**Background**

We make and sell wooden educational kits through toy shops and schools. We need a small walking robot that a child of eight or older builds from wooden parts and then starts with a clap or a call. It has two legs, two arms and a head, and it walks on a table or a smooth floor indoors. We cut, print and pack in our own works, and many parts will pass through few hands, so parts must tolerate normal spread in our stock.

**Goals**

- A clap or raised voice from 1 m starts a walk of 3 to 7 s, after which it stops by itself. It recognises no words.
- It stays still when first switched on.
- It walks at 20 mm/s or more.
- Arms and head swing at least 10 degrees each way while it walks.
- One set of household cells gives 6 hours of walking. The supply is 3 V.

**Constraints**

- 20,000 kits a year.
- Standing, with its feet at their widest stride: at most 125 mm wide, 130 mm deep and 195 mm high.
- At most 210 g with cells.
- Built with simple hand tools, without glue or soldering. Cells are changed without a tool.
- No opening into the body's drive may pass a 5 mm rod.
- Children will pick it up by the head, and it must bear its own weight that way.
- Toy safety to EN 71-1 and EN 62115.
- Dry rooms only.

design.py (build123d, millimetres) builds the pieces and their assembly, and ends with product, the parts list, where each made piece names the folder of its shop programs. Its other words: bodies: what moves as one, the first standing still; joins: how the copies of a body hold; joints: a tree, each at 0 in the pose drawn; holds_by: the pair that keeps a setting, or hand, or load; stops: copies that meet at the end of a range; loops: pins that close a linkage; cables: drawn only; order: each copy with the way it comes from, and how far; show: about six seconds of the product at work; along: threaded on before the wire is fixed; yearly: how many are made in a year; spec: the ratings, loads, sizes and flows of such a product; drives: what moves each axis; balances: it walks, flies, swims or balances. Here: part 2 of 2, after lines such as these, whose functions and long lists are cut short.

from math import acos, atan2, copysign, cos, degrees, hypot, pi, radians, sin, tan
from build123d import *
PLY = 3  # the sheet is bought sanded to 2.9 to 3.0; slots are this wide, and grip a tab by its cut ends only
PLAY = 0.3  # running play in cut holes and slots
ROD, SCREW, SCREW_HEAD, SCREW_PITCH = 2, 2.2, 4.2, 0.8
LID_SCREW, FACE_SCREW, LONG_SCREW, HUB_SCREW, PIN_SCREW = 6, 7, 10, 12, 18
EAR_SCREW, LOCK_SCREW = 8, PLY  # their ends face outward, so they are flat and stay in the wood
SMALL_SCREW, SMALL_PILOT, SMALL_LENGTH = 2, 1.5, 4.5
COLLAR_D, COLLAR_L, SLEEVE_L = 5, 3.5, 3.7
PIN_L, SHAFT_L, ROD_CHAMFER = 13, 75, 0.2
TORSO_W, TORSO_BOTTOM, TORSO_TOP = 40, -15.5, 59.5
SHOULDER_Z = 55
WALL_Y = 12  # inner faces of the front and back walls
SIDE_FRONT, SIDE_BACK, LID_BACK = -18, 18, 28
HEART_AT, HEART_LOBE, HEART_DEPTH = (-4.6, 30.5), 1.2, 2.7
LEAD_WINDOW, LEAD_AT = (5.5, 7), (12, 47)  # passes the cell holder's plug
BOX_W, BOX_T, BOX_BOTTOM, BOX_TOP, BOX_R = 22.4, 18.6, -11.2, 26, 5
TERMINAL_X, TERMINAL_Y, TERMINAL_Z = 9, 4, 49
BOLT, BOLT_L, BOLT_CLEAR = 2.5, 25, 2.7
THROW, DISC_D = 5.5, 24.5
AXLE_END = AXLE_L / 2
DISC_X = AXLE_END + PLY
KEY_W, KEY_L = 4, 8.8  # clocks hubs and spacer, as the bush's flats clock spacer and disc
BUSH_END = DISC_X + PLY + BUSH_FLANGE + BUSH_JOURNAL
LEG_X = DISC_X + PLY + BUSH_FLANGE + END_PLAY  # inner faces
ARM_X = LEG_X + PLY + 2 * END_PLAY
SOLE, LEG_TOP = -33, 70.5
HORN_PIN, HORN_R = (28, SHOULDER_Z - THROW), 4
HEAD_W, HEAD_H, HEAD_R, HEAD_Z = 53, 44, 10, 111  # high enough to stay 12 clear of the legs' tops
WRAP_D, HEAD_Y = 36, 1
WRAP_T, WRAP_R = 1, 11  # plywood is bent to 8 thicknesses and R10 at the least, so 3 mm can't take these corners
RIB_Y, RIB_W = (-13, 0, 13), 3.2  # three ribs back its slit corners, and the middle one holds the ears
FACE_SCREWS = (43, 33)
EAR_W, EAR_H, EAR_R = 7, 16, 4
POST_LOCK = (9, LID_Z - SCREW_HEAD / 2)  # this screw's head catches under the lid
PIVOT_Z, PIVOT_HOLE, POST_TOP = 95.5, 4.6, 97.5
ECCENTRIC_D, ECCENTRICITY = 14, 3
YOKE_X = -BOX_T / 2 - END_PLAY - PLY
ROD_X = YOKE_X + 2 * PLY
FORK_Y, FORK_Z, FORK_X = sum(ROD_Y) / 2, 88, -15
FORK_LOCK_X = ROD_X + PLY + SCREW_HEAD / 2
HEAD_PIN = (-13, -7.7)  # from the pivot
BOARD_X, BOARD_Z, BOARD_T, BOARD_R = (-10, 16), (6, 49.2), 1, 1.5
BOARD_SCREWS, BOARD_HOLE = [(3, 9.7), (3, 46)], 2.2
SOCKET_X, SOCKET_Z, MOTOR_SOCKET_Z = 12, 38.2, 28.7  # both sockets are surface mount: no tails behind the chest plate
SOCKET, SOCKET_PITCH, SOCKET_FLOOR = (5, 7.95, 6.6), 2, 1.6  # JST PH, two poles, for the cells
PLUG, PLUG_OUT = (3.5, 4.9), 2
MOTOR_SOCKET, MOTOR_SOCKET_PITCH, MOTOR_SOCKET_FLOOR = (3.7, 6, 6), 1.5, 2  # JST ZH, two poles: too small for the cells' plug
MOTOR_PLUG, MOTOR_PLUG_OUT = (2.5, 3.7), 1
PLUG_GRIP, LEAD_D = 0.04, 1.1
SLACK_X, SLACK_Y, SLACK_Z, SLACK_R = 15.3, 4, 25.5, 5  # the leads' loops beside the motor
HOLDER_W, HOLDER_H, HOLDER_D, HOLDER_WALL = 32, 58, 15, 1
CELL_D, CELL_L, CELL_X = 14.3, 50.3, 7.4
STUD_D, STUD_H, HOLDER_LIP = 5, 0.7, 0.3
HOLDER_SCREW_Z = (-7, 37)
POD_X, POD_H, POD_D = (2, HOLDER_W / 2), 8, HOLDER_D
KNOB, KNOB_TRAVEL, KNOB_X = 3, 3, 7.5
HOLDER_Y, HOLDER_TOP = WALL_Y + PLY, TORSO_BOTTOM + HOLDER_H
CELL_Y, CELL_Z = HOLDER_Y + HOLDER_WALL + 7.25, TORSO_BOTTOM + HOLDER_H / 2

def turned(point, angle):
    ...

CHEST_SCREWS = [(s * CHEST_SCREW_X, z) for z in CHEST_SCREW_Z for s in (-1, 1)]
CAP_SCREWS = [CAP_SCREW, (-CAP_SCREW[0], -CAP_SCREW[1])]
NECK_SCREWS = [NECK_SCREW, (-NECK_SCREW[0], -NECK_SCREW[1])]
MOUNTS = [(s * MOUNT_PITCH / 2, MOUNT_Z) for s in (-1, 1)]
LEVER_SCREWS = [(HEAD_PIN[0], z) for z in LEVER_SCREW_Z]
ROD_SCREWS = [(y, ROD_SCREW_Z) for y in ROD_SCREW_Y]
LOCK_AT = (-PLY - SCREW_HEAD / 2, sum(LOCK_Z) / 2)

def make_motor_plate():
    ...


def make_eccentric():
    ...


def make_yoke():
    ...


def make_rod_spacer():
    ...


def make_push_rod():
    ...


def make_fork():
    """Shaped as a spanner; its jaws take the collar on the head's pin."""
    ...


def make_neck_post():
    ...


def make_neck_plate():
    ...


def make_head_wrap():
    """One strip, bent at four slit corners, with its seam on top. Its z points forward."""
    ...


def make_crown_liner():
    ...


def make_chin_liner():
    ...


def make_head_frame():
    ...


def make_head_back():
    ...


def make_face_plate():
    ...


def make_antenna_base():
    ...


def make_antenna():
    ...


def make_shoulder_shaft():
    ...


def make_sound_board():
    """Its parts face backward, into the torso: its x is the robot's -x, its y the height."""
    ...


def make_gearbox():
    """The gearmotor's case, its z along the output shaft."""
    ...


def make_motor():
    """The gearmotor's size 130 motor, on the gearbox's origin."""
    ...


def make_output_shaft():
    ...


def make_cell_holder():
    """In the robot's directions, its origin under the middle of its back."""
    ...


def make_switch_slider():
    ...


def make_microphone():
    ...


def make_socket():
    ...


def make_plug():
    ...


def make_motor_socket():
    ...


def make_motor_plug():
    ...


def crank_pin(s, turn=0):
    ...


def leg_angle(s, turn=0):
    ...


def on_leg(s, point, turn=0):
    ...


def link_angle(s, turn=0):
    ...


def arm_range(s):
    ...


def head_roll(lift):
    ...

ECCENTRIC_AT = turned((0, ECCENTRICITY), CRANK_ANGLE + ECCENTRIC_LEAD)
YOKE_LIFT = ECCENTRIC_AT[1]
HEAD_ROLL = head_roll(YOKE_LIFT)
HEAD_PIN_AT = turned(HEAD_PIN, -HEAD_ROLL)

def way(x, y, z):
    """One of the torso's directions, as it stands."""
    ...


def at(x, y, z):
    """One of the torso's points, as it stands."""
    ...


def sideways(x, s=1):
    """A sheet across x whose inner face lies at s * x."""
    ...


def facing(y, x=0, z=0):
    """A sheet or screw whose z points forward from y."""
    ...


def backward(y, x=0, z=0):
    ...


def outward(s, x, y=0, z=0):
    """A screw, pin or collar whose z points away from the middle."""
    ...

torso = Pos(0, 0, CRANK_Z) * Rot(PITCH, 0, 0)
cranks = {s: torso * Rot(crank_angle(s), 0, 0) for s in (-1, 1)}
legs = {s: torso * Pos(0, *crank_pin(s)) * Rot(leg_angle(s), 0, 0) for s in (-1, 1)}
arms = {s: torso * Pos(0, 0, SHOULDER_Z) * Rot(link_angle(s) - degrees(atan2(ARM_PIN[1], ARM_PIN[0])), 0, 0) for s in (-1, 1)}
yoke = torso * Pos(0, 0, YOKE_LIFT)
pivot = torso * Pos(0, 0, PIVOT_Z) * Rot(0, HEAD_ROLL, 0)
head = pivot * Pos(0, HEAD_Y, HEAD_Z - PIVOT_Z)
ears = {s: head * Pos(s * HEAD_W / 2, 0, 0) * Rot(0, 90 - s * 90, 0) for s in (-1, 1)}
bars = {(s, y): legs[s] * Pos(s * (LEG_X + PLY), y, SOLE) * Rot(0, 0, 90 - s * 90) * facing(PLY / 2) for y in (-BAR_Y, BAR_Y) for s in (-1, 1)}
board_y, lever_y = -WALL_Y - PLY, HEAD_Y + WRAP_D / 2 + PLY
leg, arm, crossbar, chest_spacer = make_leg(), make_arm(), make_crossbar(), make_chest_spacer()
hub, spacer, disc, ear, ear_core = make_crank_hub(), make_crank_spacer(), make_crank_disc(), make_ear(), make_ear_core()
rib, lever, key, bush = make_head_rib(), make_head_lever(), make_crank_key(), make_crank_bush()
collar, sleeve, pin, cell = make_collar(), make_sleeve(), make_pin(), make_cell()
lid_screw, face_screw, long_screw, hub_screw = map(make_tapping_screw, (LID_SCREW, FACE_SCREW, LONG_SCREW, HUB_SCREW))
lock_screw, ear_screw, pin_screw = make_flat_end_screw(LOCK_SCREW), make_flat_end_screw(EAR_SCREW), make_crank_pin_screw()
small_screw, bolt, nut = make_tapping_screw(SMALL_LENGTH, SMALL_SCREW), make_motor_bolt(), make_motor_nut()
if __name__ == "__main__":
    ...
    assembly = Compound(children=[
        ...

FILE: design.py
        torso * sideways(BOX_T / 2) * make_motor_plate(),  # Motor plate-1
        torso * sideways(-PLY / 2) * make_neck_post(),  # Neck post-1
        torso * sideways(0) * make_gearbox(),  # Gearbox-1
        torso * sideways(0) * make_motor(),  # Motor-1
        cranks[-1] * sideways(0) * make_output_shaft(),  # Output shaft-1
        *[torso * outward(-1, BOX_T / 2, y, z) * bolt for y, z in MOUNTS],  # Motor bolt
        *[torso * outward(1, BOX_T / 2 + PLY, y, z) * Rot(0, 0, 30) * nut for y, z in MOUNTS],  # Motor nut
        torso * backward(board_y - BOARD_T) * make_sound_board(),  # Sound board-1
        torso * facing(board_y - BOARD_T, *HEART_AT) * make_microphone(),  # Microphone-1
        torso * backward(board_y, SOCKET_X, SOCKET_Z) * make_socket(),  # Socket-1
        torso * backward(board_y + SOCKET_FLOOR, SOCKET_X, SOCKET_Z) * make_plug(),  # Plug-1
        torso * backward(board_y, SOCKET_X, MOTOR_SOCKET_Z) * make_motor_socket(),  # Motor socket-1
        torso * backward(board_y + MOTOR_SOCKET_FLOOR, SOCKET_X, MOTOR_SOCKET_Z) * make_motor_plug(),  # Motor plug-1
        torso * Pos(0, HOLDER_Y, TORSO_BOTTOM) * make_cell_holder(),  # Cell holder-1
        torso * Pos(KNOB_X, HOLDER_Y + POD_D, HOLDER_TOP + POD_H / 2) * make_switch_slider(),  # Switch slider-1
        *[torso * Pos(s * CELL_X, CELL_Y, CELL_Z) * Rot(90 - s * 90, 0, 0) * Pos(0, 0, HOLDER_H / 2 - HOLDER_WALL - STUD_H - CELL_L) * cell for s in (-1, 1)],  # Cell
        *[torso * facing(board_y - BOARD_T, x, z) * small_screw for x, z in BOARD_SCREWS],  # Small screw
        *[torso * backward(HOLDER_Y + HOLDER_WALL, 0, z) * small_screw for z in HOLDER_SCREW_Z],  # Small screw
        torso * outward(1, -SHAFT_L / 2, 0, SHOULDER_Z) * make_shoulder_shaft(),  # Shoulder shaft-1
        *[cranks[s] * sideways(AXLE_END - n * PLY, s) * hub for s in (-1, 1) for n in (2, 1)],  # Crank hub
        *[cranks[s] * sideways(AXLE_END, s) * spacer for s in (-1, 1)],  # Crank spacer
        *[cranks[s] * sideways(DISC_X, s) * disc for s in (-1, 1)],  # Crank disc
        *[cranks[s] * Pos(s * (DISC_X - KEY_L / 2), 0, THROW - PLY / 2) * key for s in (-1, 1)],  # Crank key
        *[cranks[s] * outward(s, DISC_X + PLY, 0, -THROW) * Rot(0, 0, 90) * bush for s in (-1, 1)],  # Crank bush
        *[cranks[s] * outward(s, DISC_X + PLY) * hub_screw for s in (-1, 1)],  # Hub screw
        *[cranks[s] * outward(s, BUSH_END, 0, -THROW) * pin_screw for s in (-1, 1)],  # Crank pin screw
        cranks[-1] * sideways(AXLE_END - 3 * PLY, -1) * make_eccentric(),  # Eccentric-1
        yoke * sideways(YOKE_X) * make_yoke(),  # Yoke-1
        yoke * sideways(YOKE_X + PLY) * make_rod_spacer(),  # Rod spacer-1
        yoke * sideways(ROD_X) * make_push_rod(),  # Push rod-1
        yoke * facing(FORK_Y + PLY / 2, 0, FORK_Z) * make_fork(),  # Fork-1
        *[legs[s] * sideways(LEG_X, s) * leg for s in (-1, 1)],  # Leg
        *[place * crossbar for place in bars.values()],  # Crossbar
        *[arms[s] * sideways(ARM_X, s) * arm for s in (-1, 1)],  # Arm
        head * facing(0) * make_head_wrap(),  # Head wrap-1
        head * Pos(0, 0, HEAD_H / 2 - WRAP_T - PLY) * make_crown_liner(),  # Crown liner-1
        head * Pos(0, 0, WRAP_T - HEAD_H / 2) * make_chin_liner(),  # Chin liner-1
        *[head * facing(y + PLY / 2) * rib for y in RIB_Y],  # Head rib
        head * facing(-WRAP_D / 2) * make_head_frame(),  # Head frame-1
        head * facing(-WRAP_D / 2 - PLY) * make_face_plate(),  # Face plate-1
        head * facing(WRAP_D / 2 + PLY) * make_head_back(),  # Head back-1
        *[pivot * facing(lever_y + n * PLY) * lever for n in (1, 2)],  # Head lever
        head * Pos(0, 0, -HEAD_H / 2 - PLY) * make_neck_plate(),  # Neck plate-1
        head * Pos(0, 0, HEAD_H / 2) * make_antenna_base(),  # Antenna base-1
        head * facing(PLY / 2, 0, HEAD_H / 2 + PLY) * make_antenna(),  # Antenna-1
        *[ears[s] * facing(PLY / 2) * ear_core for s in (-1, 1)],  # Ear core
        *[ears[s] * facing(PLY / 2 + n * PLY) * ear for s in (-1, 1) for n in (-1, 1)],  # Ear
        *[legs[s] * outward(s, LEG_X, *HORN_PIN) * pin for s in (-1, 1)],  # Pin
        pivot * backward(lever_y, *HEAD_PIN) * pin,  # Pin-3
        *[torso * outward(s, TORSO_W / 2 + n * SLEEVE_L, 0, SHOULDER_Z) * sleeve for s in (-1, 1) for n in (0, 1)],  # Sleeve
        *[torso * outward(s, SHAFT_L / 2 - COLLAR_L, 0, SHOULDER_Z) * collar for s in (-1, 1)],  # Collar
        *[legs[s] * outward(s, LEG_X + PIN_L - PLY - COLLAR_L, *HORN_PIN) * collar for s in (-1, 1)],  # Collar
        pivot * backward(lever_y + 2 * PLY, *HEAD_PIN) * collar,  # Collar-5
        *[torso * facing(SIDE_FRONT - PLY, x, z) * long_screw for x, z in CHEST_SCREWS],  # Long screw
        *[yoke * outward(1, ROD_X + PLY, y, z) * long_screw for y, z in ROD_SCREWS],  # Long screw
        *[head * Pos(x, y, HEAD_H / 2 + PLY) * long_screw for x, y in CAP_SCREWS],  # Long screw
        *[head * Pos(x, y, -HEAD_H / 2 - PLY) * Rot(180, 0, 0) * long_screw for x, y in NECK_SCREWS],  # Long screw
        *[pivot * backward(lever_y + 2 * PLY, x, z) * long_screw for x, z in LEVER_SCREWS],  # Long screw
        *[ears[s] * facing(-1.5 * PLY, EAR_W / 2) * ear_screw for s in (-1, 1)],  # Ear screw
        *[head * facing(-WRAP_D / 2 - 2 * PLY, a * FACE_SCREWS[0] / 2, b * FACE_SCREWS[1] / 2) * face_screw for a in (-1, 1) for b in (-1, 1)],  # Face screw
        *[legs[s] * facing(y - PLY / 2, s * (LEG_X + PLY + LOCK_AT[0]), SOLE + LOCK_AT[1]) * lock_screw for s, y in bars],  # Lock screw
        yoke * backward(FORK_Y + PLY / 2, FORK_LOCK_X, FORK_Z) * lock_screw,  # Lock screw-5
        torso * outward(1, PLY / 2, *POST_LOCK) * lock_screw,  # Lock screw-6
    ])

ORANGE, DARK_ORANGE, RED, YELLOW, BARE = "#d9781c paint", "#b8641f paint", "#9c1c28 paint", "#d6ae10 paint", "plywood"
PLYWOOD = {
    "Chest plate": ORANGE, "Chest spacer": BARE, "Side": BARE, "Outer side": ORANGE, "Lid": ORANGE, "Front wall": BARE, "Back wall": BARE, "Floor": BARE, "Motor plate": BARE,
    "Guard": BARE, "Crank hub": BARE, "Crank key": BARE, "Crank spacer": BARE, "Crank disc": DARK_ORANGE, "Eccentric": BARE, "Yoke": BARE, "Rod spacer": BARE,
    "Push rod": RED, "Fork": RED, "Head lever": RED, "Leg": DARK_ORANGE, "Crossbar": ORANGE, "Arm": DARK_ORANGE,
    "Neck post": BARE, "Neck plate": BARE, "Head wrap": ORANGE, "Head frame": BARE, "Head back": ORANGE, "Face plate": ORANGE,
    "Crown liner": BARE, "Chin liner": BARE, "Head rib": BARE, "Ear": RED, "Ear core": RED, "Antenna base": ORANGE, "Antenna": YELLOW,
}
GEARMOTOR = "TT gear motor 1:48, double shaft, 3 V 0.5 W"
HOLDER = "holder for 2 AA cells with slide switch and leads, 3 V"
LEFT, BACK, UP = way(1, 0, 0), way(0, 1, 0), way(0, 0, 1)
RIGHT, FRONT, DOWN = way(-1, 0, 0), way(0, -1, 0), way(0, 0, -1)


def copies(name, *numbers):
    return [f"{name}-{n}" for n in numbers]


def put(names, side, travel):
    return {"put": [names] if isinstance(names, str) else names, "from": side, "travel": travel}


def tapping(length, kind):
    return {"bought": f"tapping screw ST{SCREW} x {length}, cross recess, {kind}", "material": "cold-heading steel C10C", "finish": "zinc steel",
            "threads": [{"male": True, "d": SCREW, "pitch": -SCREW_PITCH, "from": [0, 0, 0], "to": [0, 0, -length]}]}


def leg_way(s, y, z):
    return way(0, *turned((y, z), leg_angle(s)))


def head_way(x, z):
    x, z = turned((x, z), -HEAD_ROLL)
    return way(x, 0, z)


LIMBS = [("right", -1, 1), ("left", 1, 2)]  # name, side, number of its copies
LINERS, RIBS = ["Crown liner-1", "Chin liner-1"], copies("Head rib", 1, 2, 3)

# Supply: one rail, 3 V from two AA cells, 0.2 A walking and 0.7 A stalled.
# The holder's slide switch is the stop: it breaks the plus lead, which runs with the minus lead to Socket-1 (J1).
# On the board follow a 0.75 A resettable fuse and a MOSFET against reversed cells.
# The microphone (MK1) is on the board; a voice or clap fires its 5 s timer, whose MOSFET (5 A) feeds Motor socket-1 (J2, 1 A).
# The timer is held in reset after switching on, so the robot stands still until it hears something.
# Two 26 AWG leads run from Motor plug-1 to the motor. There is no brake, encoder or fan, and no lead crosses a joint.
# The two plugs are of different series, so the cells can't be plugged onto the motor's output, past the fuse.
# All four leads have slack, so that the board comes out behind the chest plate far enough to be unplugged.
PLUG_Y = -WALL_Y - PLY + SOCKET[2] + PLUG_OUT
MOTOR_PLUG_Y = -WALL_Y - PLY + MOTOR_SOCKET[2] + MOTOR_PLUG_OUT
POLES = [(1, "red plastic"), (-1, "black plastic")]


def lead(colour, *points):
    return {"d": LEAD_D, "finish": colour, "through": [["torso", at(*point), direction] for point, direction in points]}


def supply_lead(s, colour):
    x, middle = SLACK_X + s * LEAD_D / 2, SLACK_Z + SLACK_R
    return lead(colour, ((LEAD_AT[0] + s * LEAD_D, HOLDER_Y, LEAD_AT[1]), FRONT),
                ((x, SLACK_Y + SLACK_R, LEAD_AT[1] - 2 * SLACK_R), DOWN),
                ((x, SLACK_Y + SLACK_R, middle), DOWN), ((x, SLACK_Y, SLACK_Z), FRONT), ((x, SLACK_Y - SLACK_R, middle), UP),
                ((SOCKET_X, PLUG_Y, SOCKET_Z + s * SOCKET_PITCH / 2), FRONT))


def motor_lead(s, colour):
    step, low = s * MOTOR_SOCKET_PITCH / 2, SLACK_Z + 2 * LEAD_D
    return lead(colour, ((SOCKET_X, MOTOR_PLUG_Y, MOTOR_SOCKET_Z - step), BACK),
                ((SOCKET_X, SLACK_Y - SLACK_R + 2 * LEAD_D, low - step), BACK), ((SOCKET_X, SLACK_Y + 2 * LEAD_D + step + PLAY, low + SLACK_R), UP),
                ((TERMINAL_X + SLACK_R, s * TERMINAL_Y, TERMINAL_Z - SLACK_R), UP), ((TERMINAL_X - PLAY, s * TERMINAL_Y, TERMINAL_Z), RIGHT))


CABLES = [run(*pole) for run in (supply_lead, motor_lead) for pole in POLES]

product = {
    "name": "Wooden voice-controlled walking robot kit",
    "yearly": 20000,
    "pieces": {
        **{name: {"folder": name.lower().replace(" ", "_"), "material": "plywood", "finish": finish} for name, finish in PLYWOOD.items()},
        "Shoulder shaft": {"folder": "shoulder_shaft", "material": "steel C45", "finish": "nickel steel"},
        "Pin": {"folder": "pin", "material": "steel C45", "finish": "nickel steel"},
        **{name: {"folder": name.lower().replace(" ", "_"), "material": "HDPE", "finish": "#e01f2d plastic"} for name in ("Collar", "Sleeve", "Crank bush")},
        "Sound board": {"folder": "sound_board", "material": "FR4", "finish": "#1f3f9c plastic"},
        "Gearbox": {"bought": GEARMOTOR, "material": "ABS", "finish": "#e8c416 plastic", "grams": 11},
        "Motor": {"bought": GEARMOTOR, "material": "steel DC01", "finish": "zinc steel", "grams": 17},
        "Output shaft": {"bought": GEARMOTOR, "material": "acetal (POM)", "finish": "white plastic", "grams": 2},
        "Cell holder": {"bought": HOLDER, "material": "PP", "finish": "black plastic", "grams": 9},
        "Switch slider": {"bought": HOLDER, "material": "PP", "finish": "black plastic", "grams": 0.2},
        "Cell": {"bought": "CELL AA", "grams": 23},
        "Microphone": {"bought": "electret microphone 4 x 1.5, 2 V", "material": "aluminium 5052-H32", "finish": "aluminium", "grams": 0.1},
        "Socket": {"bought": "JST B2B-PH-SM4-TB socket, 2 A", "material": "PA6", "finish": "white plastic", "grams": 0.1},
        "Plug": {"bought": "JST PHR-2 plug, 2 A", "material": "PA6", "finish": "white plastic", "grams": 0.1},
        "Motor socket": {"bought": "JST B2B-ZR-SM4-TF socket, 1 A", "material": "PA6", "finish": "white plastic", "grams": 0.1},
        "Motor plug": {"bought": "JST ZHR-2 plug, 1 A", "material": "PA6", "finish": "white plastic", "grams": 0.1},
        "Lock screw": tapping(LOCK_SCREW, "pan head, flat end"),
        "Lid screw": {"bought": f"TAPPING {SCREW}x{LID_SCREW}"},
        "Face screw": {"bought": f"TAPPING {SCREW}x{FACE_SCREW}"},
        "Long screw": {"bought": f"TAPPING {SCREW}x{LONG_SCREW}"},
        "Ear screw": tapping(EAR_SCREW, "pan head, flat end"),
        "Hub screw": {"bought": f"TAPPING {SCREW}x{HUB_SCREW}"},
        "Crank pin screw": tapping(PIN_SCREW, "washer head"),
        "Small screw": {"bought": f"TAPPING {SMALL_SCREW}x{SMALL_LENGTH}"},
        "Motor bolt": {"bought": f"ISO7045 M{BOLT}x{BOLT_L}"},
        "Motor nut": {"bought": f"ISO10511 M{BOLT}"},
    },
    "bodies": {
        "torso": ["Chest plate-1", "Gearbox-1"],
        "crank": ["Output shaft-1", "Eccentric-1", *copies("Crank hub", 1, 2, 3, 4),
                  *[c for name in ("Crank key", "Crank spacer", "Crank disc", "Crank bush", "Hub screw", "Crank pin screw") for c in copies(name, 1, 2)]],
        **{f"{name} leg": [f"Leg-{n}", *copies("Crossbar", n, n + 2), *copies("Lock screw", n, n + 2), f"Pin-{n}", f"Collar-{2 + n}"] for name, s, n in LIMBS},
        **{f"{name} arm": [f"Arm-{n}"] for name, s, n in LIMBS},
        "yoke": ["Yoke-1", "Rod spacer-1", "Push rod-1", "Fork-1", "Lock screw-5", *copies("Long screw", 5, 6)],
        "head": ["Head wrap-1", "Head frame-1", "Face plate-1", "Head back-1", "Neck plate-1", "Antenna base-1", "Antenna-1", "Pin-3", "Collar-5",
                 *LINERS, *RIBS, *copies("Ear core", 1, 2), *copies("Ear", 1, 2, 3, 4), *copies("Ear screw", 1, 2),
                 *copies("Head lever", 1, 2), *copies("Long screw", *range(7, 13)), *copies("Face screw", 1, 2, 3, 4)],
        "switch": ["Switch slider-1"],
    },
    "joins": [
        *[[wall, other, "press"] for wall in ("Front wall-1", "Back wall-1") for other in ("Side-1", "Side-2", "Outer side-1", "Outer side-2", "Lid-1", "Motor plate-1")],
        ["Floor-1", "Front wall-1", "press"], *[["Guard-1", f"Side-{n}", "press"] for n in (1, 2)],
        *[[f"Crank key-{n}", c, "press"] for n in (1, 2) for c in (f"Crank spacer-{n}", *copies("Crank hub", 2 * n - 1, 2 * n))],
        *[[f"Crank bush-{n}", f"{layer}-{n}", "press"] for n in (1, 2) for layer in ("Crank disc", "Crank spacer")],
        ["Neck post-1", "Lid-1", "press"], ["Fork-1", "Push rod-1", "press"], ["Antenna-1", "Antenna base-1", "press"],
        *[[tabbed, end, "press"] for tabbed in ("Head wrap-1", *LINERS) for end in ("Head frame-1", "Head back-1")],
        *[[rib, "Crown liner-1", "press"] for rib in RIBS],
        *[[f"Ear core-{n}", "Head rib-2", "press"] for n in (1, 2)],
        *[[c, f"Leg-{n}", "press"] for n in (1, 2) for c in (*copies("Crossbar", n, n + 2), f"Pin-{n}")],
        *[["Pin-3", f"Head lever-{n}", "press"] for n in (1, 2)],
        *[[c, "Shoulder shaft-1", "press"] for c in copies("Collar", 1, 2)],
        *[[f"Collar-{2 + n}", f"Pin-{n}", "press"] for n in (1, 2, 3)],
        *[[c, "Sound board-1", "solder"] for c in ("Microphone-1", "Socket-1", "Motor socket-1")],
        ["Plug-1", "Socket-1", "press"], ["Motor plug-1", "Motor socket-1", "press"],
        *[[f"Cell-{n}", "Cell holder-1", "snap"] for n in (1, 2)],
    ],
    "joints": [  # shoulders, push rod and neck have no stops: the crank gives them their ranges
        {"name": "crank", "type": "hinge", "on": "torso", "moves": "crank", "at": at(0, 0, 0), "axis": LEFT},
        *[{"name": f"{name} hip", "type": "hinge", "on": "crank", "moves": f"{name} leg", "at": at(s * LEG_X, *crank_pin(s)), "axis": LEFT} for name, s, n in LIMBS],
        *[{"name": f"{name} shoulder", "type": "hinge", "on": "torso", "moves": f"{name} arm", "at": at(s * ARM_X, 0, SHOULDER_Z), "axis": LEFT,
           "range": arm_range(s)} for name, s, n in LIMBS],
        {"name": "push rod", "type": "slide", "on": "torso", "moves": "yoke", "at": at(YOKE_X + PLY / 2, 0, YOKE_LIFT), "axis": UP, "range": [-ECCENTRICITY - YOKE_LIFT, ECCENTRICITY - YOKE_LIFT]},
        {"name": "neck", "type": "hinge", "on": "torso", "moves": "head", "at": at(0, HEAD_Y, PIVOT_Z), "axis": BACK,
         "range": [head_roll(s * ECCENTRICITY) - HEAD_ROLL for s in (-1, 1)]},
        {"name": "switch", "type": "slide", "on": "torso", "moves": "switch", "at": at(KNOB_X, HOLDER_Y + POD_D, HOLDER_TOP + POD_H / 2), "axis": LEFT,
         "range": [0, KNOB_TRAVEL], "holds_by": ["Switch slider-1", "Cell holder-1"]},
    ],
    "stops": [{"joint": "switch", "at": end, "between": ["Switch slider-1", "Cell holder-1"]} for end in (0, KNOB_TRAVEL)],
    "loops": [
        *[{"between": [f"{name} leg", "torso"], "type": "slot", "at": at(s * LEG_X, 0, SHOULDER_Z), "axis": LEFT, "along": leg_way(s, 0, 1)} for name, s, n in LIMBS],
        *[{"between": [f"{name} arm", f"{name} leg"], "type": "slot", "at": at(s * ARM_X, *on_leg(s, HORN_PIN)), "axis": LEFT, "along": way(0, *turned((1, 0), link_angle(s)))} for name, s, n in LIMBS],
        {"between": ["yoke", "crank"], "type": "slot", "at": at(YOKE_X + PLY / 2, *ECCENTRIC_AT), "axis": LEFT, "along": BACK},
        {"between": ["yoke", "head"], "type": "slot", "at": at(HEAD_PIN_AT[0], FORK_Y, PIVOT_Z + HEAD_PIN_AT[1]), "axis": BACK, "along": LEFT},
    ],
    "drives": [{"joint": "crank", "by": ["Gearbox-1", "Output shaft-1"], "rated": 0.015, "peak": 0.039, "speed": 540}],
    "balances": True,
    "cables": CABLES,
    "order": [
        put(["Gearbox-1", "Motor-1", "Output shaft-1"], UP, 10),
        put("Motor plate-1", LEFT, 15),
        put(copies("Motor bolt", 1, 2), RIGHT, 30),
        put(copies("Motor nut", 1, 2), LEFT, 10),
        put("Eccentric-1", RIGHT, 15),
        put("Yoke-1", RIGHT, 15),
        put("Front wall-1", FRONT, 15),
        put("Back wall-1", BACK, 30),
        put("Rod spacer-1", LEFT, 10),
        put("Push rod-1", LEFT, 10),
        put(copies("Long screw", 5, 6), LEFT, 15),
        put(["Cell holder-1", "Switch slider-1"], BACK, 25),
        put(copies("Small screw", 3, 4), BACK, 25),
        put("Lid-1", UP, 50),
        put(copies("Lid screw", 1, 2), UP, 10),
        put("Guard-1", BACK, 15),
        {"group": "head", "steps": [
            {"put": ["Head wrap-1"]},
            put("Chin liner-1", FRONT, 45),
            put("Neck plate-1", head_way(0, -1), 10),
            put(copies("Long screw", 9, 10), head_way(0, -1), 15),
            put("Neck post-1", BACK, 45),
            {"group": "ribs", "steps": [{"put": ["Crown liner-1"]}, put(RIBS, head_way(0, -1), 10)]},
            put("@ribs", FRONT, 45),
            put("Antenna base-1", head_way(0, 1), 10),
            put(copies("Long screw", 7, 8), head_way(0, 1), 15),
            put("Head frame-1", FRONT, 10),
            put("Head back-1", BACK, 10),
            put("Antenna-1", head_way(0, 1), 10),
            *[step for name, s, n in LIMBS for step in [
                put(f"Ear core-{n}", head_way(s, 0), 10), put(f"Ear-{2 * n - 1}", FRONT, 25),
                put(f"Ear-{2 * n}", BACK, 25), put(f"Ear screw-{n}", FRONT, 35)]],
            put("Face plate-1", FRONT, 10),
            put(copies("Face screw", 1, 2, 3, 4), FRONT, 10)]},
        put("@head", UP, 45),
        put("Lock screw-6", LEFT, 25),
        *[put(f"Side-{n}", [s, 0, 0], 10) for name, s, n in LIMBS],
        put("Floor-1", DOWN, 10),
        *[put(f"Outer side-{n}", [s, 0, 0], 10) for name, s, n in LIMBS],
        {"group": "board", "steps": [  # it is plugged in outside the torso, with the leads drawn out through the window
            {"put": ["Sound board-1"]}, put(["Socket-1", "Motor socket-1"], BACK, 10), put("Microphone-1", FRONT, 5),
            put(["Plug-1", "Motor plug-1"], BACK, 10)]},
        put("@board", FRONT, 20),
        put(copies("Small screw", 1, 2), FRONT, 10),
        put(copies("Chest spacer", 1, 2), FRONT, 10),
        put("Chest plate-1", FRONT, 10),
        put(copies("Long screw", 1, 2, 3, 4), FRONT, 15),
        put("Shoulder shaft-1", LEFT, 65),
        *[step for name, s, n in LIMBS for step in [
            {"group": f"{name} crank", "steps": [
                {"put": [f"Crank disc-{n}"]}, put(f"Crank bush-{n}", [s, 0, 0], 15),
                *[put(c, [-s, 0, 0], 15) for c in (f"Crank spacer-{n}", f"Crank key-{n}", *copies("Crank hub", 2 * n, 2 * n - 1))]]},
            *[put(c, [s, 0, 0], 20) for c in (f"@{name} crank", f"Hub screw-{n}", *copies("Sleeve", 2 * n - 1, 2 * n))],  # the cranks go on half a turn apart
            {"group": f"{name} leg", "steps": [
                {"put": [f"Leg-{n}"]}, put(copies("Crossbar", n, n + 2), [s, 0, 0], 35),
                put(copies("Lock screw", n, n + 2), leg_way(s, -1, 0), 10), put(f"Pin-{n}", [s, 0, 0], 10)]},  # the pin stops on the anvil, flush inside
            put(f"@{name} leg", [s, 0, 0], 45),
            put(f"Crank pin screw-{n}", [s, 0, 0], 25),
            put(f"Arm-{n}", [s, 0, 0], 15),
            put(f"Collar-{n}", [s, 0, 0], 10),  # a flat pusher stops on the shaft's end, which leaves the arm its play
            put(f"Collar-{2 + n}", [s, 0, 0], 10)]],  # likewise, with a holed scrap of the sheet between them
        put("Fork-1", RIGHT, 20),
        put("Lock screw-5", BACK, 10),
        {"group": "lever", "steps": [  # with the screw holes in line; the pin stops on the anvil, flush in front, and its collar on the lever
            {"put": ["Head lever-1"]}, put("Head lever-2", BACK, 10), put("Pin-3", BACK, 20), put("Collar-5", BACK, 10)]},
        put("@lever", RIGHT, 20),  # its collar slides into the fork's open jaws
        put(copies("Long screw", 11, 12), BACK, 15),
        put(copies("Cell", 1, 2), BACK, 20),
    ],
    "show": [{"move": {"switch": KNOB_TRAVEL}, "seconds": 0.6}, {"move": {"crank": 2160}, "seconds": 5, "steady": True}, {"move": {"switch": 0}, "seconds": 0.4}],
    "spec": {"size": [115, 100, 189], "grams": 173, "volts": 3},
}
